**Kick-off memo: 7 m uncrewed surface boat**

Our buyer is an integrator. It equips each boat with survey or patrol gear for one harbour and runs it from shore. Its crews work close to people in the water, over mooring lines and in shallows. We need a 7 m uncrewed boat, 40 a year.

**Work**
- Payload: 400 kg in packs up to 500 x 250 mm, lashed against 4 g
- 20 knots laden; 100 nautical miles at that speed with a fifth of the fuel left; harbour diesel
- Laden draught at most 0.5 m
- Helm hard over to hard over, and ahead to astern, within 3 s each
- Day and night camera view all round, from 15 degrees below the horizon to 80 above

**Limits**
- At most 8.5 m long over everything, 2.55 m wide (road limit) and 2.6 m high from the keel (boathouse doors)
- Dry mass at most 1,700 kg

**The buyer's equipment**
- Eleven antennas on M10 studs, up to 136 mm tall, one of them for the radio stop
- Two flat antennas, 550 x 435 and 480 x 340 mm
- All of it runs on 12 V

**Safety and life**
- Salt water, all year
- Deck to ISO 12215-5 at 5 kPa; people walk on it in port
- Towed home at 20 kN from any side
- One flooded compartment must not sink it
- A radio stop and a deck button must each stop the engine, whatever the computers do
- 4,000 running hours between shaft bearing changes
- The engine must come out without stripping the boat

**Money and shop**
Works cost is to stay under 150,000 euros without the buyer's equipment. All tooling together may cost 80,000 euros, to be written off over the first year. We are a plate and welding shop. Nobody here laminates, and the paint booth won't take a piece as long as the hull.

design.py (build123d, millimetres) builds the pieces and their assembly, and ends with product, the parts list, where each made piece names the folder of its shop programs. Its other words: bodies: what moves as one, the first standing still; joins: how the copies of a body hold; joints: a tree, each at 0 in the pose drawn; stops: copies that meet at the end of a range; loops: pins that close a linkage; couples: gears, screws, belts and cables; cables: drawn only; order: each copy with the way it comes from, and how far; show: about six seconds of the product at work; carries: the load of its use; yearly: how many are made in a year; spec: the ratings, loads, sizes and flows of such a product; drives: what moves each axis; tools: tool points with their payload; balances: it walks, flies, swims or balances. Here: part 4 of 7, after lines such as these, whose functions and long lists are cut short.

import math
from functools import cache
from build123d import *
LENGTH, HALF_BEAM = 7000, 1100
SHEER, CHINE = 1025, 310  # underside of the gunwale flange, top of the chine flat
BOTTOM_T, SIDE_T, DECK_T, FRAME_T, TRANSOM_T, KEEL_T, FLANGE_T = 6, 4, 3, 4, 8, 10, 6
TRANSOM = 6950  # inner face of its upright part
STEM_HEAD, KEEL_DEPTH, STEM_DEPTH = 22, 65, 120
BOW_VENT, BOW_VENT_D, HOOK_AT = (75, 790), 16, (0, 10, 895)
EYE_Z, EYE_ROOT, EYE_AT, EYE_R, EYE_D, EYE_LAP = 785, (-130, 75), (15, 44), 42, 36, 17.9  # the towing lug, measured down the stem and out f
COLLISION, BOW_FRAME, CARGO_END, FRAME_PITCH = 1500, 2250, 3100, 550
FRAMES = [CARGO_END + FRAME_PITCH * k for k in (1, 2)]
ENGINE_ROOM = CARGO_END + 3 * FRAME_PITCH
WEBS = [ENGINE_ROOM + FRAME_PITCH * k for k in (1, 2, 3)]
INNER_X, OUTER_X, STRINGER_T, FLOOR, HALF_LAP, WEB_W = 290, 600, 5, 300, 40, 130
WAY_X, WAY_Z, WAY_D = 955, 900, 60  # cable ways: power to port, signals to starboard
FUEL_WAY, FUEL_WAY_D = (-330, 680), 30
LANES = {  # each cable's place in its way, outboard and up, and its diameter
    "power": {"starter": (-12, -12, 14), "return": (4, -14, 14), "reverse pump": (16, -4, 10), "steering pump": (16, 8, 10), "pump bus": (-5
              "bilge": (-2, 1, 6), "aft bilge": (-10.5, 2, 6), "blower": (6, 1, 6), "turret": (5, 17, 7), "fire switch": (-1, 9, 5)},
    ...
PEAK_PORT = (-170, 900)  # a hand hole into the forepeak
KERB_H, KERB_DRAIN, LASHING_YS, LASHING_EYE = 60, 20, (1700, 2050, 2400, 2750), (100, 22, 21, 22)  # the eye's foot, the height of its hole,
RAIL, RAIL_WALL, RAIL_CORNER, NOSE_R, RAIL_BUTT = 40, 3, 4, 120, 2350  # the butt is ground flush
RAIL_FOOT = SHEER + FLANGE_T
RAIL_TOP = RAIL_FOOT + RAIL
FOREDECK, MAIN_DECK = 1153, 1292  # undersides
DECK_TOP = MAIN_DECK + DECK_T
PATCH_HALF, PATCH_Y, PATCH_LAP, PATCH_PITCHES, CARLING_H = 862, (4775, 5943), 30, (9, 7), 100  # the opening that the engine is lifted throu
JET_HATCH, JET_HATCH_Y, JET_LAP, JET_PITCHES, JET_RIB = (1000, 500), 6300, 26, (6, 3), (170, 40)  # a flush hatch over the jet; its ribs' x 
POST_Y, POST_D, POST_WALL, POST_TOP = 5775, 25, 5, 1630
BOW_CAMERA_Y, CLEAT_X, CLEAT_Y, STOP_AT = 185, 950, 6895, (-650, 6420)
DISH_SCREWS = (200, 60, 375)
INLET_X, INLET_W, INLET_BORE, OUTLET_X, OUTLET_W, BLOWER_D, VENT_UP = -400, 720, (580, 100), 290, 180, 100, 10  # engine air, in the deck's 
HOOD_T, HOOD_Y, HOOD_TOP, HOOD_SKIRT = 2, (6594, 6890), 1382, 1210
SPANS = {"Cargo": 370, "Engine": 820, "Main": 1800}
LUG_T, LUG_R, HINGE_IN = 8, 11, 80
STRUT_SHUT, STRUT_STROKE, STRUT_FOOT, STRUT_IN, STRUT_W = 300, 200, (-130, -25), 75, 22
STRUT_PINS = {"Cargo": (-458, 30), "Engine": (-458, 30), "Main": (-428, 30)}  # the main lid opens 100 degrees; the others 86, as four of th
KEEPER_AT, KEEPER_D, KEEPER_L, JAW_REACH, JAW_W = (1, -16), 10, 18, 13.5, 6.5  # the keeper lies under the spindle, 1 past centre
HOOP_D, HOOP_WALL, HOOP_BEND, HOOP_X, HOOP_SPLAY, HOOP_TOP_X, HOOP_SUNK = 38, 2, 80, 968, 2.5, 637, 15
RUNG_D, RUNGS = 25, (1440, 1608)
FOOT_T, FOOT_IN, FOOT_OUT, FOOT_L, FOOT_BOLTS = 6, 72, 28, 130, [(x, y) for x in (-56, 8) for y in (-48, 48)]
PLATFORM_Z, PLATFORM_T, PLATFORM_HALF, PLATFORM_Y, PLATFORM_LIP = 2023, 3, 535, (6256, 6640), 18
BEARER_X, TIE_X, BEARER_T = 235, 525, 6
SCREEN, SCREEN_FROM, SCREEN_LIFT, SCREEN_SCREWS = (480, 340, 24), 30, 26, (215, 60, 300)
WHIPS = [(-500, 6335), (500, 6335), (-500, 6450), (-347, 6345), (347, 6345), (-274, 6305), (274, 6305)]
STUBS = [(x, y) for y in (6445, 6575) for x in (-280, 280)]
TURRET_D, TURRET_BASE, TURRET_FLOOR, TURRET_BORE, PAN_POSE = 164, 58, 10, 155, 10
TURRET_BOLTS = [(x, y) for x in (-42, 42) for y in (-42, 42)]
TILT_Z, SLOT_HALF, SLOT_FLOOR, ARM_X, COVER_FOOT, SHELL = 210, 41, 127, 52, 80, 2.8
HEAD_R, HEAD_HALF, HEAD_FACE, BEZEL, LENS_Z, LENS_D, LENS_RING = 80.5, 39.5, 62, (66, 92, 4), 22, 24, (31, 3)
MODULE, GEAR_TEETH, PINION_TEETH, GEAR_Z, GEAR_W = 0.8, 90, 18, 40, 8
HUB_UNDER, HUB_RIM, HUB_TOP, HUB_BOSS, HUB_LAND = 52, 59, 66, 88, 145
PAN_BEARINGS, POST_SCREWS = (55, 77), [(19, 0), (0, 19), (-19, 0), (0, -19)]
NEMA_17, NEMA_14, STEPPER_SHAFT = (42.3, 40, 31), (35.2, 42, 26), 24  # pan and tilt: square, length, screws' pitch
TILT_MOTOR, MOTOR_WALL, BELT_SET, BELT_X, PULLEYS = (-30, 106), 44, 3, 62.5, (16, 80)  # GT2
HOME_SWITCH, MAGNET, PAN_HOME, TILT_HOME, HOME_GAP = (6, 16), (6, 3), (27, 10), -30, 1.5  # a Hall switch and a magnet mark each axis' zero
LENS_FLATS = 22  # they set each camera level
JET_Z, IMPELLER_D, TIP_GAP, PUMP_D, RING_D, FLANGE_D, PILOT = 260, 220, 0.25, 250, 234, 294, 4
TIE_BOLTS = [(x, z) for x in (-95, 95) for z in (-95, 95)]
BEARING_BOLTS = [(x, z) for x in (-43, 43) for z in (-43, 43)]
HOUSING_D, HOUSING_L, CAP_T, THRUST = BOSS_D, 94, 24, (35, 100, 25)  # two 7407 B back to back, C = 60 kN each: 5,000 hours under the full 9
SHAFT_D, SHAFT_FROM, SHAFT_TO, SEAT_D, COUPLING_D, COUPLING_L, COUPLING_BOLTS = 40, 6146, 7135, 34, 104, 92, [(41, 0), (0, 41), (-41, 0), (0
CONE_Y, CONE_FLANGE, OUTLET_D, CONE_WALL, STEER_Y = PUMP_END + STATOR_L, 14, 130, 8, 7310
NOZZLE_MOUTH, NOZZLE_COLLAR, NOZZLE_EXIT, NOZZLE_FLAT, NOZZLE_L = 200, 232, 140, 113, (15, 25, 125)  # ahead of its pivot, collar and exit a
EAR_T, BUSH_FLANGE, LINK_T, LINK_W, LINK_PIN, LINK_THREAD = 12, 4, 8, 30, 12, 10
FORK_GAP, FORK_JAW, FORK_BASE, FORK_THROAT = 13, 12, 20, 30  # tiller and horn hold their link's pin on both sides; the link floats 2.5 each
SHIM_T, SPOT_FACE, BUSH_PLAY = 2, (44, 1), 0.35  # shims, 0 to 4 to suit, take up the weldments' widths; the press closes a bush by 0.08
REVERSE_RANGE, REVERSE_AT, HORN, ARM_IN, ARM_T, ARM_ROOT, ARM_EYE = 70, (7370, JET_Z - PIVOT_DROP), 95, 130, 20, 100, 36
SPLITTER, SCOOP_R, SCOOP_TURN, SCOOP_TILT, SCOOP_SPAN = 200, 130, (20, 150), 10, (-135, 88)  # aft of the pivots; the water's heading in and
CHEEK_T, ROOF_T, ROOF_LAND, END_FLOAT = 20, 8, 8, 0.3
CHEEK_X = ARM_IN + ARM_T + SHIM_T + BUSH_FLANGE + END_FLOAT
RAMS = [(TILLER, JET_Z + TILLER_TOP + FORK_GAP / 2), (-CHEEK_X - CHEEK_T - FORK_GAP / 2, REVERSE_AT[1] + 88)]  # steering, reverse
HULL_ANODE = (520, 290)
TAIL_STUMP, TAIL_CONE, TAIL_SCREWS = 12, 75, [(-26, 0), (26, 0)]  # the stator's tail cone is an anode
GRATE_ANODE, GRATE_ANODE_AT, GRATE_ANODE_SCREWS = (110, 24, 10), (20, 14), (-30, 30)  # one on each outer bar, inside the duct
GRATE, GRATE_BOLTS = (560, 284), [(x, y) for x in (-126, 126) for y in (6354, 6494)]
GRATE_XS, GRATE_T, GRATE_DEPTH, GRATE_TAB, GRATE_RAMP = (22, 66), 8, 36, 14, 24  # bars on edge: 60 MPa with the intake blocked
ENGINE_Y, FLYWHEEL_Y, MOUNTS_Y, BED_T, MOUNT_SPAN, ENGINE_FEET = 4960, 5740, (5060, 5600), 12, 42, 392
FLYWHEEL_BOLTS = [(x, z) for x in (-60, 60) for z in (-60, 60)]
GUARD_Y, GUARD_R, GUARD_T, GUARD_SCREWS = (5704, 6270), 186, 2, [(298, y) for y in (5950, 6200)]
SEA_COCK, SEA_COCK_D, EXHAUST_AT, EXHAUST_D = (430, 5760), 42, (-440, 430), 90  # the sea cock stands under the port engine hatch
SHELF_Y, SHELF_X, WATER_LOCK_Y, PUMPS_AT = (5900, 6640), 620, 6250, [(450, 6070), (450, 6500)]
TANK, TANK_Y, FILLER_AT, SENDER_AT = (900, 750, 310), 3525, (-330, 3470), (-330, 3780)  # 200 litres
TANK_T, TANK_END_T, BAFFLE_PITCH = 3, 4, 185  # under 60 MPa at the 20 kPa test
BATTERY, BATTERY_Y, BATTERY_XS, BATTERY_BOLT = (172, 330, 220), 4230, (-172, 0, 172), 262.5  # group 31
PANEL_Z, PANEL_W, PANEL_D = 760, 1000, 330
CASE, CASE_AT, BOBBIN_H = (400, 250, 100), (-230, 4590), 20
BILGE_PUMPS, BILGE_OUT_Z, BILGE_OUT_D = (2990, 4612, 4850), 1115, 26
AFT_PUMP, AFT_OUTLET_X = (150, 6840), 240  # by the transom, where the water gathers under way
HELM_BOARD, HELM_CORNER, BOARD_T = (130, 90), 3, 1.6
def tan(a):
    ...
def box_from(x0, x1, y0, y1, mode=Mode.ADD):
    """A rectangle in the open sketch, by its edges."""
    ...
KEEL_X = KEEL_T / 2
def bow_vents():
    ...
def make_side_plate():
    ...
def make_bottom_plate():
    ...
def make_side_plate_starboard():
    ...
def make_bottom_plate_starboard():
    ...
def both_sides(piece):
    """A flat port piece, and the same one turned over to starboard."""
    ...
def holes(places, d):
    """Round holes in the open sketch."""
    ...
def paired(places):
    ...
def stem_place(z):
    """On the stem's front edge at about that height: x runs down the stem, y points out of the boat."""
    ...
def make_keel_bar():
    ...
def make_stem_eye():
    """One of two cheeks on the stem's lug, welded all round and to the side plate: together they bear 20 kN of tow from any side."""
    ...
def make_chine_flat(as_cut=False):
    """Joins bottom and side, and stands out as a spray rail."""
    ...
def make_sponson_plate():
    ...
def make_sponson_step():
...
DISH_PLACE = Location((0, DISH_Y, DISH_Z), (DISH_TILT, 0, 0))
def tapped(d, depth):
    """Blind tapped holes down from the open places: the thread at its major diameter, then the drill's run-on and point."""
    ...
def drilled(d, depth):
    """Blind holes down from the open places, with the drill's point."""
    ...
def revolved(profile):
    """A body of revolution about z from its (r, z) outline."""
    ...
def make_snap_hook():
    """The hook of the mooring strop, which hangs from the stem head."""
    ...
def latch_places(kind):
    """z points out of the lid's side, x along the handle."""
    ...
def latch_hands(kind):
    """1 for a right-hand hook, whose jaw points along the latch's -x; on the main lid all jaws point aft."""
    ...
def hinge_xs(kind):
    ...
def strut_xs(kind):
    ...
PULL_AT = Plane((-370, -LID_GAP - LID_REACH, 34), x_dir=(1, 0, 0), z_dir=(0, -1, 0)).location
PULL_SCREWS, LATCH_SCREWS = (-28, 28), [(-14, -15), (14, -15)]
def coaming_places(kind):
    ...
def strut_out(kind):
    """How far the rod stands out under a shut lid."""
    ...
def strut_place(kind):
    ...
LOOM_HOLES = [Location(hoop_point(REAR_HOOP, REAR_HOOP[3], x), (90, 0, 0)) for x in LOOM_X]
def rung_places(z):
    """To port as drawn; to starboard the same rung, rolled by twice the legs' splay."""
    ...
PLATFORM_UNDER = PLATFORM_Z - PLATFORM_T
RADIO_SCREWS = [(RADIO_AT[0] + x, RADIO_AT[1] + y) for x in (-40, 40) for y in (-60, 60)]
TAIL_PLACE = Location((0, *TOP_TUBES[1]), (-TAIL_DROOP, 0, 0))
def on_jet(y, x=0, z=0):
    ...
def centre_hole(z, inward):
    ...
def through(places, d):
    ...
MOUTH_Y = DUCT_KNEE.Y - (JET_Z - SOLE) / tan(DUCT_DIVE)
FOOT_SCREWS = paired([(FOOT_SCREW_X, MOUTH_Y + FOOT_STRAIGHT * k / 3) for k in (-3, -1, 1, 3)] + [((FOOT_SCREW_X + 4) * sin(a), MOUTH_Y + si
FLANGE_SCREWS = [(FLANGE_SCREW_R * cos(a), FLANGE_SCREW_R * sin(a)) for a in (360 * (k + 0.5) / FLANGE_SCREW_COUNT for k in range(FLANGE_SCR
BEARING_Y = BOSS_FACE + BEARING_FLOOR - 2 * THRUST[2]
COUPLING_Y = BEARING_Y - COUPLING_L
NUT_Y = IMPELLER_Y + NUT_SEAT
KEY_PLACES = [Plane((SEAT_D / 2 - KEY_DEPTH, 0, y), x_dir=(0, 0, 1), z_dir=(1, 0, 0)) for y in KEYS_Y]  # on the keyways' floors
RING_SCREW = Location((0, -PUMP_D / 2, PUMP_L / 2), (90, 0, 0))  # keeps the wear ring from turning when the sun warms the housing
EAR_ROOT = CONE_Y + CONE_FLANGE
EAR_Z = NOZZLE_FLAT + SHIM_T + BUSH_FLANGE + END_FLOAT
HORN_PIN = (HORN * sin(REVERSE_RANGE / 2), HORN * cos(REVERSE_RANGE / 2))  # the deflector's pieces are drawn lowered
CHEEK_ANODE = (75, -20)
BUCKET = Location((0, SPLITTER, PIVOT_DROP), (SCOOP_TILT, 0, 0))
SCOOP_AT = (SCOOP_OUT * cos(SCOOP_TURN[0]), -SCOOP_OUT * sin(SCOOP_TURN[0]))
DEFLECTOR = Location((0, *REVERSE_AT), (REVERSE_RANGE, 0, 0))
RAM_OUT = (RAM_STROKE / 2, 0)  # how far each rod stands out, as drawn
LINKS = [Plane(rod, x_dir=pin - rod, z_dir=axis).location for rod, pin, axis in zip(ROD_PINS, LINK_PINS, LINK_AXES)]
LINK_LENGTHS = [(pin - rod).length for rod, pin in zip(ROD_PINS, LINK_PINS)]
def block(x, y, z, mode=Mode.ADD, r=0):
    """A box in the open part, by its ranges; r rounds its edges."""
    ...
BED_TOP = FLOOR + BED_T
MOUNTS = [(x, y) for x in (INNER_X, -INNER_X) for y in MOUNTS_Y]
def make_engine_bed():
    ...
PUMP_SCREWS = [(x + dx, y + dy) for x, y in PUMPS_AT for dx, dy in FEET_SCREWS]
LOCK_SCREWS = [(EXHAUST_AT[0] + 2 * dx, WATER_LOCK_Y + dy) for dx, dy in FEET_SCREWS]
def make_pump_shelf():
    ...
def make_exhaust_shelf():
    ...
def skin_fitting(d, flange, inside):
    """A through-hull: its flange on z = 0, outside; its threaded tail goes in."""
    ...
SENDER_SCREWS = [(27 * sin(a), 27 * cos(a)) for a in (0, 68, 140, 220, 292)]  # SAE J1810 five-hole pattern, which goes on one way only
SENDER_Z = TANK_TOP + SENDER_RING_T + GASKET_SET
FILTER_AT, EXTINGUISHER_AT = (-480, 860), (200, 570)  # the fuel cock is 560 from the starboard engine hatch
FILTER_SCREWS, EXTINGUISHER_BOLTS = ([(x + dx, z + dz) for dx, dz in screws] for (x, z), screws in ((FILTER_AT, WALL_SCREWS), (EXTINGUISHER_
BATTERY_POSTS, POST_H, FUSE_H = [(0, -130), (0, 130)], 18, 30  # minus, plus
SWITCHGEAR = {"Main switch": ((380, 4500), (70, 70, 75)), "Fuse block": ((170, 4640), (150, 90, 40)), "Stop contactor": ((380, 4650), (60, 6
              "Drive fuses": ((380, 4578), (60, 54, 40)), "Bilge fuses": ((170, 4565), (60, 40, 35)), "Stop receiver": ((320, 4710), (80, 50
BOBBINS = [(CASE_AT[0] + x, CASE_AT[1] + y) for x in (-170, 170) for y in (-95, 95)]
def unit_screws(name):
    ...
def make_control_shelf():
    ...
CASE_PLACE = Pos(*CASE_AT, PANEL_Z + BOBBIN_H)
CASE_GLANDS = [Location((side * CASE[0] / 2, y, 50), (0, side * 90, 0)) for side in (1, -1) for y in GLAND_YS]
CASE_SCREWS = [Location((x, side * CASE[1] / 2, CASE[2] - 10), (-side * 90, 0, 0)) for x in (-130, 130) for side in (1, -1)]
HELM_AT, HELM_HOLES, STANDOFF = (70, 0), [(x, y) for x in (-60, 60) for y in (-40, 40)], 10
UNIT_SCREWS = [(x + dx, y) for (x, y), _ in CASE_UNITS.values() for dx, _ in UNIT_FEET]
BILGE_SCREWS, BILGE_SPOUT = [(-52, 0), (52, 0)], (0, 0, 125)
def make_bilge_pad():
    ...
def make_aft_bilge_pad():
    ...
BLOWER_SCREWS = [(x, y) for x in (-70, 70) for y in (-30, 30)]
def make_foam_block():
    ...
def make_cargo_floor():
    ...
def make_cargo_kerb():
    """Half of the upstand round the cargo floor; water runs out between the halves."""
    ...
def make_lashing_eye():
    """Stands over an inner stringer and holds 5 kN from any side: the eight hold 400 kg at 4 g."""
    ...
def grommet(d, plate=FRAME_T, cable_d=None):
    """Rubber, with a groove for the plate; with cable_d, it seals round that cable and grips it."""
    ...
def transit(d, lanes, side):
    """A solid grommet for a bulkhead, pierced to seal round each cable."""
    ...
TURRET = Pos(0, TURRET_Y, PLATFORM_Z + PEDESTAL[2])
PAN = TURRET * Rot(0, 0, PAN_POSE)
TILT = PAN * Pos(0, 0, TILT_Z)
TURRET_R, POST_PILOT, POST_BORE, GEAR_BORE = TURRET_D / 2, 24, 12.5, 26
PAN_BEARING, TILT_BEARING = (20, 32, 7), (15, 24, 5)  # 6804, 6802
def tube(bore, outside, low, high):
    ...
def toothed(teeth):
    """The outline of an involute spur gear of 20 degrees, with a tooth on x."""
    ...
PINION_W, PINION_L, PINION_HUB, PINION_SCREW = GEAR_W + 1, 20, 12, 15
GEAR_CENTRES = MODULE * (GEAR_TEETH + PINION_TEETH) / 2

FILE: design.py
def make_pan_gear():
    with BuildPart() as gear:
        with BuildSketch():
            add(toothed(GEAR_TEETH))
            holes([(0, 0)], GEAR_BORE)
        extrude(amount=GEAR_W)
        with Locations(*((x, y, GEAR_W) for x, y in POST_SCREWS)):
            CounterBoreHole(2.25, 4, 4)
        with Locations((*PAN_HOME, GEAR_W)):
            drilled(MAGNET[0] + 0.1, MAGNET[1])
    return gear.part


def make_pan_pinion():
    with BuildPart() as pinion:
        extrude(toothed(PINION_TEETH), amount=PINION_W, dir=(0, 0, 1))
        Cylinder(PINION_HUB / 2, PINION_L, align=(Align.CENTER, Align.CENTER, Align.MIN))
        through([(0, 0)], 5)
        with Locations(Location((PINION_HUB / 2, 0, PINION_SCREW), (0, 90, 0))):
            Hole(1.5, PINION_HUB / 2)
    return pinion.part


HUB_R = TURRET_R - SHELL - 0.2
HUB_SEAT, HUB_WEB = PAN_BEARING[1] / 2 - 0.005, (PAN_BEARINGS[0] + PAN_BEARING[2], PAN_BEARINGS[1])  # a web between the bearings holds the hub both ways
PAN_HUB = [(HUB_SEAT + 0.5, HUB_UNDER), (HUB_LAND / 2 - 0.5, HUB_UNDER), (HUB_LAND / 2, HUB_UNDER + 1), (HUB_LAND / 2, HUB_RIM), (HUB_R, HUB_RIM), (HUB_R, HUB_TOP - 0.5), (HUB_R - 0.5, HUB_TOP), (20, HUB_TOP), (20, HUB_BOSS - 0.5), (19.5, HUB_BOSS),
           (HUB_SEAT + 0.5, HUB_BOSS), (HUB_SEAT, HUB_BOSS - 0.5), (HUB_SEAT, HUB_WEB[1]), (14, HUB_WEB[1]), (14, HUB_WEB[0]), (HUB_SEAT, HUB_WEB[0]), (HUB_SEAT, HUB_UNDER + 0.5)]
PAN_FACE, TILT_FACE = ([(x * pitch / 2, y * pitch / 2) for x in (-1, 1) for y in (-1, 1)] for _, _, pitch in (NEMA_17, NEMA_14))
PAN_MOTOR_HOLES = [(x, GEAR_CENTRES + y) for x, y in PAN_FACE]
BOARD_HOLES, BOARD_LIFT = [(-30, -48), (-30, 48), (-68, 0)], 5
YOKE_SCREWS = [Rot(0, 0, a) * Location((TURRET_R, 0, (HUB_RIM + HUB_TOP) / 2), (0, 90, 0)) for a in range(45, 360, 90)]


def make_pan_hub():
    with BuildPart() as hub:
        add(revolved(PAN_HUB))
        through([PAN_HOME], HOME_SWITCH[0] + 0.1)
        through([(0, GEAR_CENTRES)], 22.5)
        through(PAN_MOTOR_HOLES, 3.4)
        through(BOARD_HOLES, 3)
        with Locations(*(screw * Pos(0, 0, HUB_R - TURRET_R) for screw in YOKE_SCREWS)):
            tapped(3, 7)
    return hub.part


def barrel(d, length):
    return revolved([(0, 0), (d / 2, 0), (d / 2, length), (0, length)])


def dome(inset=0):
    """The turret's outside above its base."""
    with BuildPart() as part:
        with BuildSketch(Plane.XZ):
            with Locations((0, TILT_Z)):
                Circle(TURRET_R - inset)
            box_from(0, TURRET_R - inset, HUB_RIM - inset, TILT_Z)
            box_from(-TURRET_D, 0, 0, 2 * TILT_Z, Mode.SUBTRACT)
        revolve(axis=Axis.Z)
    return part.part


def along_x(x, y=0, z=0, side=1):
    """A place whose z points along x, to that side."""
    return Plane((side * x, y, z), x_dir=(0, side, 0), z_dir=(side, 0, 0)).location


COVER_SCREWS, COVER_SEAT = [(-46, 165), (46, 165), (0, 256)], 5
SEAL_X, FLOOR_T = SLOT_HALF + 2, 3


def make_yoke():
    whole, wide = dome(), (-TURRET_D, TURRET_D)
    with BuildPart() as yoke:
        add(whole)
        add(dome(SHELL) & Solid.make_box(TURRET_D, TURRET_D, SLOT_FLOOR - FLOOR_T, Plane((-TURRET_R, -TURRET_R, 0))), mode=Mode.SUBTRACT)
        block((-SLOT_HALF, SLOT_HALF), wide, (SLOT_FLOOR, 2 * TILT_Z), Mode.SUBTRACT)
        for x in ((ARM_X, TURRET_D), (-TURRET_D, -ARM_X)):
            block(x, wide, (COVER_FOOT, 2 * TILT_Z), Mode.SUBTRACT)
        y, z = TILT_MOTOR
        block((MOTOR_WALL, MOTOR_WALL + 4), (y - 23, y + 23), (z - 19, SLOT_FLOOR - 1))
        with BuildSketch(Plane(along_x(MOTOR_WALL, y, z))):  # the motor slides in these to set the belt
            SlotCenterToCenter(2 * BELT_SET, 22.4)
            with Locations(*TILT_FACE):
                SlotCenterToCenter(2 * BELT_SET, 3.4)
        extrude(amount=4, mode=Mode.SUBTRACT)
        for side in (1, -1):
            with Locations(along_x(ARM_X, 0, TILT_Z, side)):
                CounterBoreHole(9, TILT_BEARING[1] / 2 - 0.1, ARM_X - SEAL_X, ARM_X - SLOT_HALF)
                Hole(TILT_BEARING[1] / 2 + 0.2, TILT_BEARING[2])  # a gap for the adhesive, which sets while the shaft holds both bearings in line
            with Locations(*(along_x(ARM_X, y, z, side) for y, z in COVER_SCREWS)):
                Hole(1.15, 9)
        with Locations(along_x(ARM_X, TILT_HOME, TILT_Z, -1)):
            Hole(HOME_SWITCH[0] / 2 + 0.15, ARM_X - SLOT_HALF - HOME_GAP)
        with Locations(*YOKE_SCREWS):
            Hole(1.7, SHELL + 1)
    return yoke.part

def make_arm_cover():
    whole = dome()
    with BuildPart() as cover:
        add(whole)
        add(dome(SHELL), mode=Mode.SUBTRACT)
        for y, z in COVER_SCREWS:
            add(whole & Solid.make_cylinder(5.5, TURRET_R, Plane((0, y, z), z_dir=(1, 0, 0))))
        block((ARM_X, TURRET_D), (-TURRET_D, TURRET_D), (COVER_FOOT + 0.2, 2 * TILT_Z), Mode.INTERSECT)
        with Locations(*(along_x(TURRET_R, y, z) for y, z in COVER_SCREWS)):
            CounterBoreHole(1.6, 3.3, TURRET_R - ARM_X - COVER_SEAT)
    return cover.part


BEZEL_SCREWS = [(x, z) for x in (-25, 25) for z in (-30, 30)]
FACE = Location((0, -HEAD_FACE, 0), (90, 0, 0))
CAMERA_D, CAMERA_L, CROSS_TUBE, CROSS_SCREW, CABLE_HOLE = 36, 38, 24, 10, -12
HEAD_RINGS = [along_x(HEAD_HALF - 4, side=side) for side in (1, -1)]  # O-rings on the shaft keep the head dry
HEAD_MAGNET = along_x(3 - HEAD_HALF, TILT_HOME)  # on the inside of the starboard wall


def make_camera_head():
    with BuildPart() as head:
        for inset, front, mode in ((0, 0, Mode.ADD), (3, 6, Mode.SUBTRACT)):
            ball = Solid.make_sphere(HEAD_R - inset, Plane.YZ) & Solid.make_box(2 * (HEAD_HALF - inset), TURRET_D, TURRET_D, Plane((inset - HEAD_HALF, front - HEAD_FACE, -TURRET_R)))
            add(ball, mode=mode)
        with BuildSketch(Plane(FACE)):
            SlotCenterToCenter(2 * LENS_Z, CAMERA_D + 4, rotation=90)
            with Locations(*BEZEL_SCREWS):
                Circle(1.15)
        extrude(amount=-7, mode=Mode.SUBTRACT)
        with Locations(along_x(0)):
            Cylinder(CROSS_TUBE / 2, 2 * SLOT_HALF - 0.8)
            Hole(TILT_BEARING[0] / 2 + 0.1)
        with Locations(HEAD_MAGNET):
            add(tube(MAGNET[0] + 0.3, MAGNET[0] + 4, 0, MAGNET[1]))
        with Locations(*HEAD_RINGS):
            Cylinder(TILT_BEARING[0] / 2 + 1.55, 2.8, mode=Mode.SUBTRACT)
        with Locations(Location((CROSS_SCREW, -CROSS_TUBE / 2, 0), (90, 0, 0))):
            CounterBoreHole(2.25, 4.2, 1, CROSS_TUBE / 2)
        with Locations(Location((CABLE_HOLE, -CROSS_TUBE / 2, 0), (90, 0, 0))):
            Hole(5, CROSS_TUBE / 2)
    return head.part


def lens_outline(play=0):
    with BuildSketch() as outline:
        Circle((LENS_D + play) / 2)
        Rectangle(LENS_FLATS + play, 2 * LENS_D, mode=Mode.INTERSECT)
    return outline.sketch


def make_bezel():
    with BuildPart() as bezel:
        with BuildSketch():
            RectangleRounded(*BEZEL[:2], 16)
            with Locations((0, LENS_Z), (0, -LENS_Z)):
                add(lens_outline(0.15), mode=Mode.SUBTRACT)
            holes(BEZEL_SCREWS, 3.2)
        extrude(amount=BEZEL[2])
    return bezel.part


LENS_L = BEZEL[2] + LENS_RING[1]


def make_camera():
    """Its lens barrel has two flats and a thread for a lock ring, and ends in a sealed window."""
    with BuildPart() as camera:
        extrude(lens_outline(), amount=LENS_L, dir=(0, 0, 1))
        Cylinder(CAMERA_D / 2, CAMERA_L, align=(Align.CENTER, Align.CENTER, Align.MAX))
        add(revolved([(0, LENS_L), (0, LENS_L - 0.5), (LENS_D / 2 - 2.5, LENS_L - 1.5), (LENS_D / 2 - 2, LENS_L)]), mode=Mode.SUBTRACT)
    return camera.part


SHAFT_BORE, PULLEY_END = 9, BELT_X + 4.5
TILT_SHAFT = [(SHAFT_BORE / 2 + 0.5, -ARM_X - 3), (8.8, -ARM_X - 3), (8.8, -ARM_X), (TILT_BEARING[0] / 2 - 0.01, -ARM_X), (TILT_BEARING[0] / 2 - 0.01, PULLEY_END - 0.5), (7, PULLEY_END), *centre_hole(PULLEY_END, -1), (0, SHAFT_BORE / 2 / tan(59)), (SHAFT_BORE / 2, 0),
              (SHAFT_BORE / 2, -ARM_X - 2.5)]


def make_tilt_shaft():
    with BuildPart() as shaft:
        add(revolved(TILT_SHAFT))
        through([Location((0, 0, CROSS_SCREW), (0, 90, 0))], 4)
        with Locations(Location((-TILT_BEARING[0] / 2, 0, CABLE_HOLE), (0, -90, 0))):
            Hole(4, TILT_BEARING[0] / 2)
    return shaft.part


def make_shaft_grommet():
    r = TILT_BEARING[0] / 2
    return revolved([(3.3, r - 2.5), (4.3, r - 2.5), (4.3, r), (4.8, r), (4.8, r + 1.5), (3.3, r + 1.5)])


def pulley_r(teeth):
    return teeth / math.pi - 0.25


def pulley(teeth, bore, hub):
    """GT2, for a belt 6 wide, with a set screw in its hub."""
    r = pulley_r(teeth)
    with BuildPart() as part:
        add(revolved([(bore / 2, ARM_X), (min(hub / 2, 8.8), ARM_X), (min(hub / 2, 8.8), ARM_X + 0.5), (hub / 2, ARM_X + 0.6), (hub / 2, BELT_X - 4.5), (r + 1.9, BELT_X - 4.4), (r + 1.9, BELT_X - 3.5), (r, BELT_X - 3.5), (r, BELT_X + 3.5), (r + 1.9, BELT_X + 3.5),
                      (r + 1.9, PULLEY_END), (bore / 2, PULLEY_END)]))
        with Locations(Location((hub / 2, 0, ARM_X + 3.3), (0, 90, 0))):
            Hole(1.5, hub / 2)
    return part.part


def make_belt():
    (y, z), small, large = TILT_MOTOR, pulley_r(PULLEYS[0]), pulley_r(PULLEYS[1])
    way = Vector(-y, TILT_Z - z)
    turn = math.degrees(math.acos((small - large) / way.length))
    sides = [way.normalized().rotate(Axis.Z, a) for a in (turn, -turn)]
    with BuildPart() as belt:
        with BuildSketch(Plane.YZ.offset(BELT_X)):
            for grown, mode in ((1.2, Mode.ADD), (0, Mode.SUBTRACT)):
                touch = lambda centre, r, n: Vector(*centre) + n * (r + grown)
                with BuildLine():
                    ThreePointArc(*(touch((y, z), small, n) for n in (sides[0], -way.normalized(), sides[1])))
                    ThreePointArc(*(touch((0, TILT_Z), large, n) for n in (sides[0], way.normalized(), sides[1])))
                    for n in sides:
                        Line(touch((y, z), small, n), touch((0, TILT_Z), large, n))
                make_face(mode=mode)
        extrude(amount=3, both=True)
    return belt.part


def stepper(size, screws):
    """Its face on z = 0, its encoder at the back."""
    side, length, _ = size
    with BuildPart() as motor:
        with BuildSketch() as square:
            Rectangle(side, side)
            chamfer(square.vertices(), 2.5)
        extrude(amount=-length)
        add(revolved([(0, -length - 8), (14, -length - 8), (14, -1), (11, -1), (11, 2), (0, 2)]))
        with Locations(*screws):
            Hole(1.5, 5)
        add(revolved([(0, -30.1), (2.55, -30.1), (2.55, -26.1), (9.1, -26.1), (9.1, -5.9), (2.55, -5.9), (2.55, 2), (0, 2)]), mode=Mode.SUBTRACT)
    return motor.part


def stepper_rotor():
    return revolved([(0, -30), (2.5, -30), (2.5, -26), (9, -26), (9, -6), (2.5, -6), (2.5, STEPPER_SHAFT - 0.3), (2.2, STEPPER_SHAFT), (0, STEPPER_SHAFT)])


TURRET_PLUGS = {"slip ring": (-30, -33), "pan": (-31, 33), "tilt": (-37.5, -39), "cameras": (-62, 15)}
TURRET_BOARD = [(-25, -54), (-25, 54), (-50, 54), (-74, 16), (-74, -16), (-50, -54)]


def make_turret_board():
    with BuildPart() as board:
        with BuildSketch():
            Polygon(*TURRET_BOARD, align=None)
            holes(BOARD_HOLES, 3.2)
        extrude(amount=BOARD_T)
    return board.part


# ---- Standard parts
AF = {5: 8, 6: 10, 8: 13, 10: 16, 16: 24}


def headed(d, length, head, socket):
    """A screw from its head's (r, z) outline, with a hexagon socket."""
    with BuildPart() as screw:
        add(revolved([(0, -length), (d / 2 - d / 10, -length), (d / 2, d / 10 - length), (d / 2, 0), *head, (0, head[-1][1])]))
        with BuildSketch(Plane.XY.offset(head[-1][1])):
            RegularPolygon(socket / 2, 6, major_radius=False)
        extrude(amount=-0.55 * head[-1][1], mode=Mode.SUBTRACT)
    return screw.part


def cap_screw(d, length):
    r = {3: 5.5, 4: 7, 5: 8.5, 6: 10, 8: 13, 10: 16}[d] / 2
    return headed(d, length, [(r, 0), (r, 0.9 * d), (r - 0.1 * d, d)], 0.8 * d)


def button_screw(d, length):
    r, k = {3: 5.7, 4: 7.6, 5: 9.5, 6: 10.5, 8: 14}[d] / 2, 0.55 * d
    return headed(d, length, [(r, 0), (r, 0.15 * k), (0.8 * r, 0.6 * k), (0.45 * r, k)], 0.62 * d)


def countersunk_screw(d, length):
    """z = 0 is the top of its head."""
    r = 1.12 * d
    with BuildPart() as screw:
        add(revolved([(0, -length), (d / 2 - d / 10, -length), (d / 2, d / 10 - length), (d / 2, d / 2 - r), (r, 0), (0, 0)]))
        with BuildSketch():
            RegularPolygon(d / 3, 6, major_radius=False)
        extrude(amount=-0.35 * d, mode=Mode.SUBTRACT)
    return screw.part


def tapping_screw(d, length):
    r, k = {2.9: (2.75, 2.4), 4.2: (4, 3.5)}[d]
    return headed(d, length, [(r, 0), (r, 0.6 * k), (0.6 * r, k)], 0.5 * d)


def shoulder_screw(d, shoulder, thread, length):
    """With a short thread; z = 0 is the end of its shoulder."""
    r, top = 0.75 * d, shoulder + 0.7 * d
    with BuildPart() as screw:
        add(revolved([(0, -length), (thread / 2, -length), (thread / 2, 0), (d / 2 - 0.02, 0), (d / 2 - 0.02, shoulder), (r, shoulder), (r, top), (0, top)]))
        with BuildSketch(Plane.XY.offset(top)):
            RegularPolygon(d / 4, 6, major_radius=False)
        extrude(amount=-d / 3, mode=Mode.SUBTRACT)
    return screw.part


def hexagon(af, height, bore, collar=0):
    with BuildPart() as nut:
        with BuildSketch():
            RegularPolygon(af / 2, 6, major_radius=False)
        extrude(amount=height)
        if collar:
            Cylinder(0.46 * af, collar, align=(Align.CENTER, Align.CENTER, Align.MIN))
        through([(0, 0)], bore)
    return nut.part


def lock_nut(d):
    return hexagon(AF[d], {6: 5.2, 8: 6.8, 10: 8.4, 16: 14.8}[d], d, {6: 7, 8: 9.2, 10: 11.4, 16: 19.6}[d])


def set_screw(d, length):
    return revolved([(0, -length), (0.38 * d, -length), (d / 2, 0.12 * d - length), (d / 2, 0), (0, 0)])


def dowel(d, length):
    return revolved([(0, 0), (d / 2 - 0.3, 0), (d / 2, 1), (d / 2, length - 1), (d / 2 - 0.3, length), (0, length)])


def threaded_rod(d, length):
    return revolved([(0, -length), (d / 2, -length), (d / 2, 0), (0, 0)])


def make_gland():
    with BuildPart() as gland:
        add(hexagon(19, 3.5, 10))
        add(revolved([(5, -8), (8, -8), (8, 0), (7.6, 3.5), (7.6, 5.5), (10.6, 5.5), (10.6, 19), (7.6, 25), (5, 25)]))
    return gland.part


def inner_ring(size):
    bore, outside, width = size
    return tube(bore, bore + 0.32 * (outside - bore), 0, width)


def outer_ring(size):
    bore, outside, width = size
    return tube(bore + 0.32 * (outside - bore) + 0.1, outside, 0, width)


def lip_seal(size):
    bore, outside, width = size
    return tube(bore, outside + 0.3, 0, width)


def o_ring(bore, cord):
    with BuildPart() as part:
        Torus((bore + cord) / 2, cord / 2)
    return part.part


def circlip(bore, outside, t=1.2):
    """At its mean width and without its lugs"""
    with BuildPart() as clip:
        add(tube(bore, outside, 0, t))
        block((0, outside), (-1.5, 1.5), (-1, 2), Mode.SUBTRACT)
    return clip.part


# ---- Where the copies stand
HOME, DOWN = [Location()], Rot(180, 0, 0)
AXIAL = on_jet(0)


def spots(places, z, turn=Location()):
    return [Pos(x, y, z) * turn for x, y in places]


def within(frame, places, z=0, turn=Location()):
    return [frame * place for place in spots(places, z, turn)]


def on_bulkhead(places, out=0):
    """On the engine bulkhead's aft face: z points aft, y up."""
    return [Plane((x, ENGINE_ROOM + FRAME_T + out, z), x_dir=(-1, 0, 0), z_dir=(0, 1, 0)).location for x, z in places]


def hinge_parts(x, side=1):
    return lambda kind: [along_x(side * (hinge + x), side=side) for hinge in hinge_xs(kind)]


def strut_parts(x, on_lid, side=1):
    return lambda kind: [along_x(side * (strut + x), *(STRUT_PINS[kind] if on_lid else STRUT_FOOT), side=side) for strut in strut_xs(kind)]


def latch_cams(hand):
    return lambda kind: [place for place, its in zip(latch_places(kind), latch_hands(kind)) if its == hand]


WASHER = 1.6
EYE_X = STRUT_W / 2
FITTINGS = {
    **{f"{kind} {piece}": (places, [kind]) for kind in SPANS for piece, places in (("lid", lambda kind: HOME), ("seal", lambda kind: HOME), ("coaming", coaming_places))},
    **{name: (places, SPANS) for name, places in {
        "Coaming lug": lambda kind: [Pos(x - LUG_T - WASHER / 2, 0) for x in hinge_xs(kind)],
        "Lid lug": lambda kind: [Pos(x + WASHER / 2, 0) for x in hinge_xs(kind)],
        "Hinge washer": hinge_parts(-WASHER / 2),
        "Hinge bolt": hinge_parts(-LUG_T - WASHER / 2, -1),
        "Hinge nut": hinge_parts(LUG_T + WASHER / 2 + 0.1),
        "Strut lug": lambda kind: [Pos(x + EYE_X, 0) for x in strut_xs(kind)],
        "Lid rib": lambda kind: [Pos(x + EYE_X, 0) for x in strut_xs(kind)],
        "Strut tube": lambda kind: [Pos(x, 0) * strut_place(kind) for x in strut_xs(kind)],
        "Strut rod": lambda kind: [Pos(x, 0) * strut_place(kind) * Pos(0, 0, strut_out(kind)) for x in strut_xs(kind)],
        "Strut foot bolt": strut_parts(-EYE_X, on_lid=False, side=-1),
        "Strut foot nut": strut_parts(EYE_X + BOTTOM_T, on_lid=False),
        "Strut head bolt": strut_parts(-EYE_X, on_lid=True, side=-1),
        "Strut head nut": strut_parts(EYE_X + FRAME_T, on_lid=True),
        "Latch body": latch_places,
        "Latch screw": lambda kind: [screw for place in latch_places(kind) for screw in within(place, LATCH_SCREWS, 2)],
        "Latch cam": latch_cams(1),
        "Left latch cam": latch_cams(-1),
        "Keeper": lambda kind: [place * Pos(hand * KEEPER_AT[0], KEEPER_AT[1]) for place, hand in zip(latch_places(kind), latch_hands(kind))],
    }.items()},
}
OWNED = {name: [(owner, hatch * place) for owner, kind, hatch in HATCHES if kind in kinds for place in places(kind)] for name, (places, kinds) in FITTINGS.items()}
MAIN_HATCH = HATCHES[3][2]
FENDERS = [fender_place(side) for side in (1, -1)]
SCREEN_PLACE = TAIL_PLACE * Pos(0, SCREEN_FROM, SCREEN_LIFT)
CAMERA_POST = Pos(0, POST_Y, POST_TOP)
NOZZLE_PIVOTS = [Pos(0, STEER_Y, JET_Z) * turn for turn in (Location(), DOWN)]
DEFLECTOR_PIVOTS = [along_x(0, *REVERSE_AT, side=side) for side in (1, -1)]
CHEEK_ANODES = [DEFLECTOR * along_x(CHEEK_X + CHEEK_T, *CHEEK_ANODE, side) for side in (1, -1)]
RAM_PLACES = [on_jet(TRANSOM, x, z - JET_Z) for x, z in RAMS]
EXHAUST_PLACE = on_jet(TRANSOM + TRANSOM_T, EXHAUST_AT[0], EXHAUST_AT[1] - JET_Z)
TANK_PLACE = Pos(0, TANK_Y, FLOOR)
SHELF_TOP, PAD_TOP, TRAY_TOP = FLOOR + BOTTOM_T, KEEL_DEPTH + BOTTOM_T, FLOOR + DECK_T
BATTERY_TOP, BATTERY_RODS = TRAY_TOP + BATTERY[2], paired([(BATTERY_BOLT, BATTERY_Y)])
HELM = CASE_PLACE * Pos(*HELM_AT, FRAME_T + STANDOFF)
PAN_MOTOR = PAN * Pos(0, GEAR_CENTRES, HUB_TOP) * DOWN
PINION = PAN * Pos(0, GEAR_CENTRES, GEAR_Z - 0.5)
TILT_DRIVE = PAN * along_x(MOTOR_WALL, *TILT_MOTOR)
PULLEY_PLACES = [PAN * along_x(0, *TILT_MOTOR), TILT * along_x(0)]
PULLEY_HUBS = (13, 25)
PORTS = [PORT_PLACE, Plane((PEAK_PORT[0], COLLISION + FRAME_T, PEAK_PORT[1]), x_dir=(-1, 0, 0), z_dir=(0, 1, 0)).location]
OUTLETS = [*((outlet, DECK_T) for outlet in BILGE_OUTLETS), (on_transom(AFT_OUTLET_X), TRANSOM_T)]
AFT_PAD = Pos(*AFT_PUMP, SOLE) * Rot(0, 0, 90)
PUMP_FEET = [*(Pos(0, y, PAD_TOP) for y in BILGE_PUMPS), AFT_PAD * Pos(0, 0, BED_T)]
SCOOPS = DEFLECTOR * BUCKET
HOODS = [(INLET_X, INLET_W), (OUTLET_X, OUTLET_W)]
GRATE_ANODES = [along_x(GRATE_XS[1] + GRATE_T / 2, MOUTH_Y + GRATE_ANODE_AT[0], SOLE + GRATE_ANODE_AT[1], side) for side in (1, -1)]
CONE_ANODE = on_jet(CONE_Y + TAIL_STUMP)
HORN_JAW = DEFLECTOR * Plane((-CHEEK_X - CHEEK_T, *HORN_PIN), x_dir=(0, *HORN_PIN), z_dir=(-1, 0, 0)).location
LINK_SEATS = [link * Pos(length, 0, -FORK_GAP / 2 - FORK_BASE) for link, length in zip(LINKS, LINK_LENGTHS)]
BOTTLE = on_bulkhead([EXTINGUISHER_AT])[0]
cable_way = lambda y, side: on_jet(y, side * way_x(y), WAY_Z - JET_Z)
screws_of = lambda pattern: paired([(pattern[0], y) for y in pattern[1:]])

PLACES = {
    **{name: [place for _, place in owned] for name, owned in OWNED.items()},
    "Stem eye": [stem_place(EYE_Z) * Pos(0, 0, z) for z in (-KEEL_X - BOTTOM_T, KEEL_X)],
    "Frame": [Pos(0, y - FRAMES[0]) for y in FRAMES],
    "Bilge pad": [Pos(0, y, KEEL_DEPTH) for y in BILGE_PUMPS],
    "Engine bed": [Pos(x, 0) for x in (INNER_X, -INNER_X)],
    "Bow vent": bow_vents(),
    "Bow vent nut": [vent * Pos(0, 0, -SIDE_T) * DOWN for vent in bow_vents()],
    "Fender": FENDERS,
    "Fender bolt": [fender * Pos(0, y, 12) for fender in FENDERS for y in FENDER_HOLES],
    "Fender nut": [fender * Pos(0, y, -TRANSOM_T) * DOWN for fender in FENDERS for y in FENDER_HOLES],
    "Bow rail": [Location(), RAIL_OVER],
    "Gunwale rail": [Location(), RAIL_OVER],
    "Rail plug": [on_jet(LENGTH, side * (HALF_BEAM - RAIL / 2), RAIL_Z - JET_Z) for side in (1, -1)],
    "Main beam": [Pos(0, y - MAIN_BEAMS[0]) for y in MAIN_BEAMS],
    **dict.fromkeys(["Bulkhead cap", "Bulkhead seal"], [Pos(0, y - CARGO_END) for y in (CARGO_END, ENGINE_ROOM)]),
    "Cargo kerb": [Pos(0, 0, FLOOR + FRAME_T + KERB_H / 2) * Rot(0, turn, 0) for turn in (0, 180)],
    "Lashing eye": spots([(x - KEEL_T / 2, y) for x in (INNER_X, -INNER_X) for y in LASHING_YS], FLOOR + FRAME_T),
    "Carling": spots(paired([(PATCH_HALF + PATCH_LAP + DECK_T / 2, 0)]), 0),
    "Patch bolt": spots(PATCH_BOLTS, PATCH_TOP),
    "Patch nut": spots(PATCH_BOLTS, MAIN_DECK, DOWN),
    "Jet hatch rib": spots(paired([(JET_RIB[0], JET_HATCH_Y)]), JET_HATCH_Z),
    "Jet hatch screw": spots(JET_SCREWS, JET_HATCH_Z + DECK_T),
    "Hood cheek": [Pos(x + side * (width + HOOD_T) / 2, 0) for x, width in HOODS for side in (1, -1)],
    "Damper screw": within(DAMPER, DAMPER_SCREWS, 3),
    "Battery vent": BATTERY_VENTS,
    "Battery vent nut": [vent * Pos(0, 0, -DECK_T) * DOWN for vent in BATTERY_VENTS],
    "Tank vent": [TANK_VENT],
    "Tank vent nut": [TANK_VENT * Pos(0, 0, -DECK_T) * DOWN],
    "Rail sleeve": spots(DECK_BOLTS, RAIL_FOOT),
    "Deck bolt": spots(DECK_BOLTS, RAIL_TOP),
    "Deck nut": spots(DECK_BOLTS, SHEER, DOWN),
    "Antenna screw": within(DISH_PLACE, screws_of(DISH_SCREWS), 8),
    "Deck gland": spots([DISH_GLAND], FOREDECK + DECK_T),
    "Deck gland nut": spots([DISH_GLAND], FOREDECK, DOWN),
    "Bow camera screw": spots(BOW_CAMERA_SCREWS, FOREDECK + DECK_T + BOW_CAMERA_SEAT),
    "Inspection port": PORTS,
    "Port screw": [screw for port in PORTS for screw in within(port, PORT_HOLES, 5)],
    "Cleat": spots(paired([(CLEAT_X, CLEAT_Y)]), RAIL_TOP),
    "Cleat screw": spots(CLEAT_BOLTS, RAIL_TOP - BOTTOM_T, DOWN),
    "Camera set screw": [CAMERA_POST * Location((0, POST_D / 2 + 6, -9), (-90, 0, 0))],
    "Pull screw": within(MAIN_HATCH * PULL_AT, [(x, 0) for x in PULL_SCREWS], 6),
    "Bilge outlet": [outlet for outlet, _ in OUTLETS],
    "Bilge outlet nut": [outlet * Pos(0, 0, -plate) * DOWN for outlet, plate in OUTLETS],
    "Blower screw": within(BLOWER, BLOWER_SCREWS, 3),
    "Hoop grommet": LOOM_HOLES,
    "Lower rung": rung_places(RUNGS[0]),
    "Upper rung": rung_places(RUNGS[1]),
    "Arch foot": [Pos(side * HOOP_X, y, DECK_TOP) * Rot(0, 0, 90 - 90 * side) for side, y in FEET],
    "Arch bolt": spots(ARCH_BOLTS, MAIN_DECK, DOWN),
    "Arch nut": spots(ARCH_BOLTS, DECK_TOP + FOOT_T),
    "Bearer": spots(paired([(BEARER_X, 0)]), 0),
    "Arch tie": spots(paired([(TIE_X, 0)]), 0),
    "Panel bearer": within(TAIL_PLACE, paired([(SCREEN_SCREWS[0], 0)])),
    "Stern antenna screw": within(SCREEN_PLACE, screws_of(SCREEN_SCREWS), 8),
    "Whip antenna": spots(WHIPS, PLATFORM_Z),
    "Stub antenna": spots(STUBS, PLATFORM_Z),
    "Antenna nut": spots(WHIPS + STUBS, PLATFORM_UNDER, DOWN),
    "Radio screw": spots(RADIO_SCREWS, PLATFORM_Z),
    "Turret bolt": within(TURRET, TURRET_BOLTS, -PLATFORM_T, DOWN),
    "Post screw": within(TURRET, POST_SCREWS, GEAR_Z + GEAR_W - 4),
    "Pan bearing inner": [PAN * Pos(0, 0, z) for z in PAN_BEARINGS],
    "Pan bearing outer": [PAN * Pos(0, 0, z) for z in PAN_BEARINGS],
    "Home switch": [PAN * Pos(*PAN_HOME, GEAR_Z + GEAR_W + HOME_GAP), PAN * along_x(SLOT_HALF + HOME_GAP, TILT_HOME, TILT_Z, -1)],
    "Magnet": [TURRET * Pos(*PAN_HOME, GEAR_Z + GEAR_W - MAGNET[1]), TILT * HEAD_MAGNET],
    "Pan motor screw": within(PAN, PAN_MOTOR_HOLES, HUB_UNDER, DOWN),
    "Tilt motor screw": within(TILT_DRIVE, TILT_FACE, 4),
    "Pinion screw": [PINION * along_x(5.5, 0, PINION_SCREW)],
    "Pulley screw": [place * along_x(r, 0, ARM_X + 3.3) for place, r in zip(PULLEY_PLACES, (2.5 + 4, TILT_BEARING[0] / 2 + 4))],
    "Board spacer": within(PAN, BOARD_HOLES, HUB_TOP),
    "Turret board screw": within(PAN, BOARD_HOLES, HUB_TOP + BOARD_LIFT + BOARD_T),
    "Yoke screw": [PAN * place for place in YOKE_SCREWS],
    "Tilt seal": [TILT * along_x(SEAL_X, side=side) for side in (1, -1)],
    "Tilt bearing inner": [TILT * along_x(ARM_X - TILT_BEARING[2], side=side) for side in (1, -1)],
    "Tilt bearing outer": [TILT * along_x(ARM_X - TILT_BEARING[2], side=side) for side in (1, -1)],
    "Head ring": [TILT * place for place in HEAD_RINGS],
    "Shaft grommet": [TILT * Location((CABLE_HOLE, 0, 0), (90, 0, 0))],
    "Cross screw": [TILT * Location((CROSS_SCREW, 1 - CROSS_TUBE / 2, 0), (90, 0, 0))],
    "Lens ring": within(TILT * FACE, [(0, LENS_Z), (0, -LENS_Z)], BEZEL[2]),
    "Bezel screw": within(TILT * FACE, BEZEL_SCREWS, BEZEL[2]),
    "Arm cover": [PAN, PAN * Rot(0, 0, 180)],
    "Cover screw": [PAN * along_x(ARM_X + COVER_SEAT, y, z, side) for side in (1, -1) for y, z in COVER_SCREWS],
    **{name: spots(paired([(x, MOUTH_Y)]), SOLE) for name, x in zip(("Inner grate bar", "Outer grate bar"), GRATE_XS)},
    "Grate bolt": spots(GRATE_BOLTS, SOLE - BOTTOM_T, DOWN),
    "Grate anode": GRATE_ANODES,
    "Grate anode screw": [anode * Pos(x, 0, 4) for anode in GRATE_ANODES for x in GRATE_ANODE_SCREWS],
    "Foot screw": spots(FOOT_SCREWS, SOLE - BOTTOM_T, DOWN),
    "Flange screw": within(on_jet(TRANSOM + TRANSOM_T), FLANGE_SCREWS),
    "Cone anode screw": within(CONE_ANODE, TAIL_SCREWS, 8),
    "Shaft key": [AXIAL * place.location for place in KEY_PLACES],
    "Shaft nut": [on_jet(COUPLING_Y) * DOWN, on_jet(NUT_Y)],
    **dict.fromkeys(["Thrust bearing inner", "Thrust bearing outer"], [on_jet(BEARING_Y + THRUST[2]), on_jet(BEARING_Y)]),
    "Bearing bolt": within(on_jet(BEARING_Y), BEARING_BOLTS, -CAP_T, DOWN),
    "Ring screw": [on_jet(TRANSOM - PILOT) * RING_SCREW * Pos(0, 0, 0.5)],
    "Tie bolt": within(on_jet(EAR_ROOT), TIE_BOLTS),
    "Nozzle ear": [pivot * Pos(0, 0, EAR_Z) * Rot(0, -90, 0) for pivot in (Pos(0, STEER_Y, JET_Z), Pos(0, STEER_Y, JET_Z) * Rot(0, 180, 0))],
    "Arm rib": [Pos(0, 0, JET_Z) * Rot(0, turn, 0) for turn in (0, 180)],
    "Deflector cheek": [DEFLECTOR * Pos(x, 0) for x in (CHEEK_X, -CHEEK_X - CHEEK_T)],
    "Deflector scoop": [SCOOPS * Pos(0, 0, sum(SCOOP_SPAN) / 2) * Rot(0, turn, 0) * Pos(*SCOOP_AT) for turn in (0, 180)],
    "Deflector plate": [SCOOPS * Pos(0, 0, z) for z in (SCOOP_SPAN[0] - ROOF_T, SCOOP_SPAN[1])],
    "Pivot bush": [pivot * Pos(0, 0, EAR_Z) for pivot in NOZZLE_PIVOTS],
    "Deflector bush": [pivot * Pos(0, 0, CHEEK_X) for pivot in DEFLECTOR_PIVOTS],
    "Pivot shim": [pivot * Pos(0, 0, NOZZLE_FLAT) for pivot in NOZZLE_PIVOTS],

    "Pivot screw": [pivot * Pos(0, 0, NOZZLE_FLAT + SHIM_T) for pivot in NOZZLE_PIVOTS],
    "Deflector shim": [pivot * Pos(0, 0, ARM_IN + ARM_T) for pivot in DEFLECTOR_PIVOTS],
    "Deflector screw": [pivot * Pos(0, 0, ARM_IN + ARM_T + SHIM_T) for pivot in DEFLECTOR_PIVOTS],
    "Deflector anode": CHEEK_ANODES,
    "Anode screw": [anode * Pos(0, 0, 8) for anode in CHEEK_ANODES],
    "Hull anode": [on_jet(TRANSOM + TRANSOM_T, x, z - JET_Z) for x, z in paired([HULL_ANODE])],
    "Ram body": RAM_PLACES,
    "Ram rod": [place * Pos(0, 0, out) * Rot(0, 0, turn) for place, out, turn in zip(RAM_PLACES, RAM_OUT, (0, -90))],
    "Ram nut": [place * Pos(0, 0, TRANSOM_T) for place in RAM_PLACES],
    "Link bush": [link * Pos(x, 0) for link, length in zip(LINKS, LINK_LENGTHS) for x in (0, length)],
    "Fork pin": [link * Pos(0, 0, -LINK_T / 2 - 0.3) for link in LINKS],
    "Link pin": LINK_SEATS,
    "Link nut": [seat * DOWN for seat in LINK_SEATS],
    "Coupling bolt": within(on_jet(COUPLING_Y - 30), COUPLING_BOLTS, 0, DOWN),
    "Flywheel bolt": within(on_jet(FLYWHEEL_Y + 10), FLYWHEEL_BOLTS),
    "Engine mount": spots(MOUNTS, BED_TOP),
    "Mount screw": spots([(x + dx, y) for x, y in MOUNTS for dx in (-MOUNT_SPAN, MOUNT_SPAN)], BED_TOP + 5),
    "Levelling nut": spots(MOUNTS, ENGINE_FEET, DOWN),
    "Mount nut": spots(MOUNTS, ENGINE_FEET + 12),
    "Guard screw": spots(paired(GUARD_SCREWS), SHELF_TOP + GUARD_T),
    "Hydraulic pump": spots(PUMPS_AT, SHELF_TOP),
    "Pump screw": spots(PUMP_SCREWS, SHELF_TOP + 4),
    "Water lock screw": spots(LOCK_SCREWS, SHELF_TOP + 4),
    "Tank end": within(TANK_PLACE, [(0, side * (TANK[1] / 2 - 6)) for side in (1, -1)]),
    "Tank baffle": within(TANK_PLACE, [(0, k * BAFFLE_PITCH) for k in (-1, 0, 1)]),
    "Sender screw": within(Pos(*SENDER_AT, SENDER_Z), SENDER_SCREWS, 4),
    "Wall screw": on_bulkhead(FILTER_SCREWS, 3),
    "Extinguisher bolt": on_bulkhead(EXTINGUISHER_BOLTS, 3),
    "Extinguisher nut": [place * DOWN for place in on_bulkhead(EXTINGUISHER_BOLTS, -FRAME_T)],
    "Battery": spots([(x, BATTERY_Y) for x in BATTERY_XS], TRAY_TOP),
    **{name: spots([(x, BATTERY_Y + BATTERY_POSTS[1][1])], BATTERY_TOP + POST_H) for name, x in zip(("House fuse", "Start fuse"), BATTERY_XS[1:])},
    "Battery rod": spots(BATTERY_RODS, BATTERY_TOP + BED_T + 12),
    "Battery nut": spots(BATTERY_RODS, FLOOR, DOWN) + spots(BATTERY_RODS, BATTERY_TOP + BED_T),
    "Switchgear screw": spots([place for name in SWITCHGEAR for place in unit_screws(name)], PANEL_Z + 3),
    "Bobbin": spots(BOBBINS, PANEL_Z),
    "Bobbin foot screw": spots(BOBBINS, PANEL_Z - FRAME_T, DOWN),
    "Bobbin head screw": spots(BOBBINS, PANEL_Z + BOBBIN_H + FRAME_T),
    "Case gland": [CASE_PLACE * place for place in CASE_GLANDS],
    "Case screw": [CASE_PLACE * place * Pos(0, 0, 2.2) for place in CASE_SCREWS],
    "Unit screw": within(CASE_PLACE, UNIT_SCREWS, 0, DOWN),
    "Helm spacer": within(HELM, HELM_HOLES, -STANDOFF),
    "Helm screw": within(HELM, HELM_HOLES, BOARD_T),
    "Bilge pump": PUMP_FEET,
    "Bilge screw": [screw for foot in PUMP_FEET for screw in within(foot, BILGE_SCREWS, 4)],
    "Foam block": [Pos(0, CARGO_END + FRAME_T / 2 + (k + 0.5) * FRAME_PITCH) * Rot(0, 0, turn) for turn in (0, 180) for k in range(6)],
    "Grommet": [cable_way(y, side) for y in (BOW_FRAME, *FRAMES, *WEBS) for side in (1, -1)],
    "Bow transit": [cable_way(y, -1) for y in (COLLISION, CARGO_END)],
}


def at(name, piece):
    return [place * piece for place in PLACES[name]]


if __name__ == "__main__":
    assembly = Compound(children=[
        Location() * make_keel_bar(),  # Keel bar-1
        Location() * make_bottom_plate(),  # Bottom plate-1
        Location() * make_bottom_plate_starboard(),  # Bottom plate starboard-1
        Location() * make_side_plate(),  # Side plate-1
        Location() * make_side_plate_starboard(),  # Side plate starboard-1
        *both_sides(make_chine_flat()),  # Chine flat
        *both_sides(make_sponson_plate()),  # Sponson plate
        *both_sides(make_sponson_step()),  # Sponson step
        *both_sides(make_sponson_sole()),  # Sponson sole
        *both_sides(make_gunwale_flange()),  # Gunwale flange
        Location() * make_transom(),  # Transom-1
        Location() * make_transom_flange(),  # Transom flange-1
        Location() * make_pad_plate(),  # Pad plate-1
        Location() * make_intake_plate(),  # Intake plate-1
        *at("Stem eye", make_stem_eye()),  # Stem eye
        Location(HOOK_AT) * make_snap_hook(),  # Snap hook-1
        *at("Bow vent", skin_fitting(BOW_VENT_D, 26, 10)),  # Bow vent
        *at("Bow vent nut", hexagon(22, 5, 16)),  # Bow vent nut
        *at("Fender", make_fender()),  # Fender
        *at("Fender bolt", cap_screw(8, 30)),  # Fender bolt
        *at("Fender nut", lock_nut(8)),  # Fender nut
        Location() * make_collision_bulkhead(),  # Collision bulkhead-1
        Location() * make_bow_frame(),  # Bow frame-1
        Location() * make_cargo_bulkhead(),  # Cargo bulkhead-1
        *at("Frame", make_frame()),  # Frame
        Location() * make_engine_bulkhead(),  # Engine bulkhead-1
        Location() * make_collision_cap(),  # Collision cap-1
        *at("Bulkhead cap", make_bulkhead_cap()),  # Bulkhead cap
        Location() * make_collision_bulkhead_seal(),  # Collision bulkhead seal-1
        *at("Bulkhead seal", make_bulkhead_seal()),  # Bulkhead seal
        *[Pos(0, y - WEBS[0]) * web for web in both_sides(make_web()) for y in WEBS],  # Web
        *both_sides(make_inner_stringer()),  # Inner stringer
        *both_sides(make_outer_stringer()),  # Outer stringer
        *at("Engine bed", make_engine_bed()),  # Engine bed
        Location() * make_cargo_floor(),  # Cargo floor-1
        *at("Cargo kerb", make_cargo_kerb()),  # Cargo kerb
        *at("Lashing eye", make_lashing_eye()),  # Lashing eye
        Location() * make_pump_shelf(),  # Pump shelf-1
        Location() * make_exhaust_shelf(),  # Exhaust shelf-1
        Location() * make_control_shelf(),  # Control shelf-1
        *at("Bilge pad", make_bilge_pad()),  # Bilge pad
        AFT_PAD * make_aft_bilge_pad(),  # Aft bilge pad-1
        *at("Foam block", make_foam_block()),  # Foam block
        *at("Grommet", grommet(WAY_D)),  # Grommet
        *at("Bow transit", transit(WAY_D, LANES["bow"].values(), -1)),  # Bow transit
        cable_way(CARGO_END, 1) * transit(WAY_D, [LANES["power"]["bilge"]], 1),  # Bilge transit-1
        cable_way(ENGINE_ROOM, 1) * transit(WAY_D, LANES["power"].values(), 1),  # Power transit-1
        cable_way(ENGINE_ROOM, -1) * transit(WAY_D, LANES["signal"].values(), -1),  # Signal transit-1
        on_jet(ENGINE_ROOM, FUEL_WAY[0], FUEL_WAY[1] - JET_Z) * transit(FUEL_WAY_D, LANES["fuel"].values(), -1),  # Fuel grommet-1
        *at("Bow rail", make_bow_rail()),  # Bow rail
        *at("Gunwale rail", make_gunwale_rail()),  # Gunwale rail
        Location() * make_nose_rail(),  # Nose rail-1
        Location((0, LENGTH - RAIL / 2, RAIL_Z)) * make_stern_rail(),  # Stern rail-1
        *at("Rail plug", make_rail_plug()),  # Rail plug
        Location() * make_deck_side(),  # Deck side-1
        Location() * make_deck_side_starboard(),  # Deck side starboard-1
        Location() * make_foredeck(),  # Foredeck-1
        Location() * make_main_deck(),  # Main deck-1
        Location() * make_stern_ledge(),  # Stern ledge-1
        Location() * make_collision_head(),  # Collision head-1
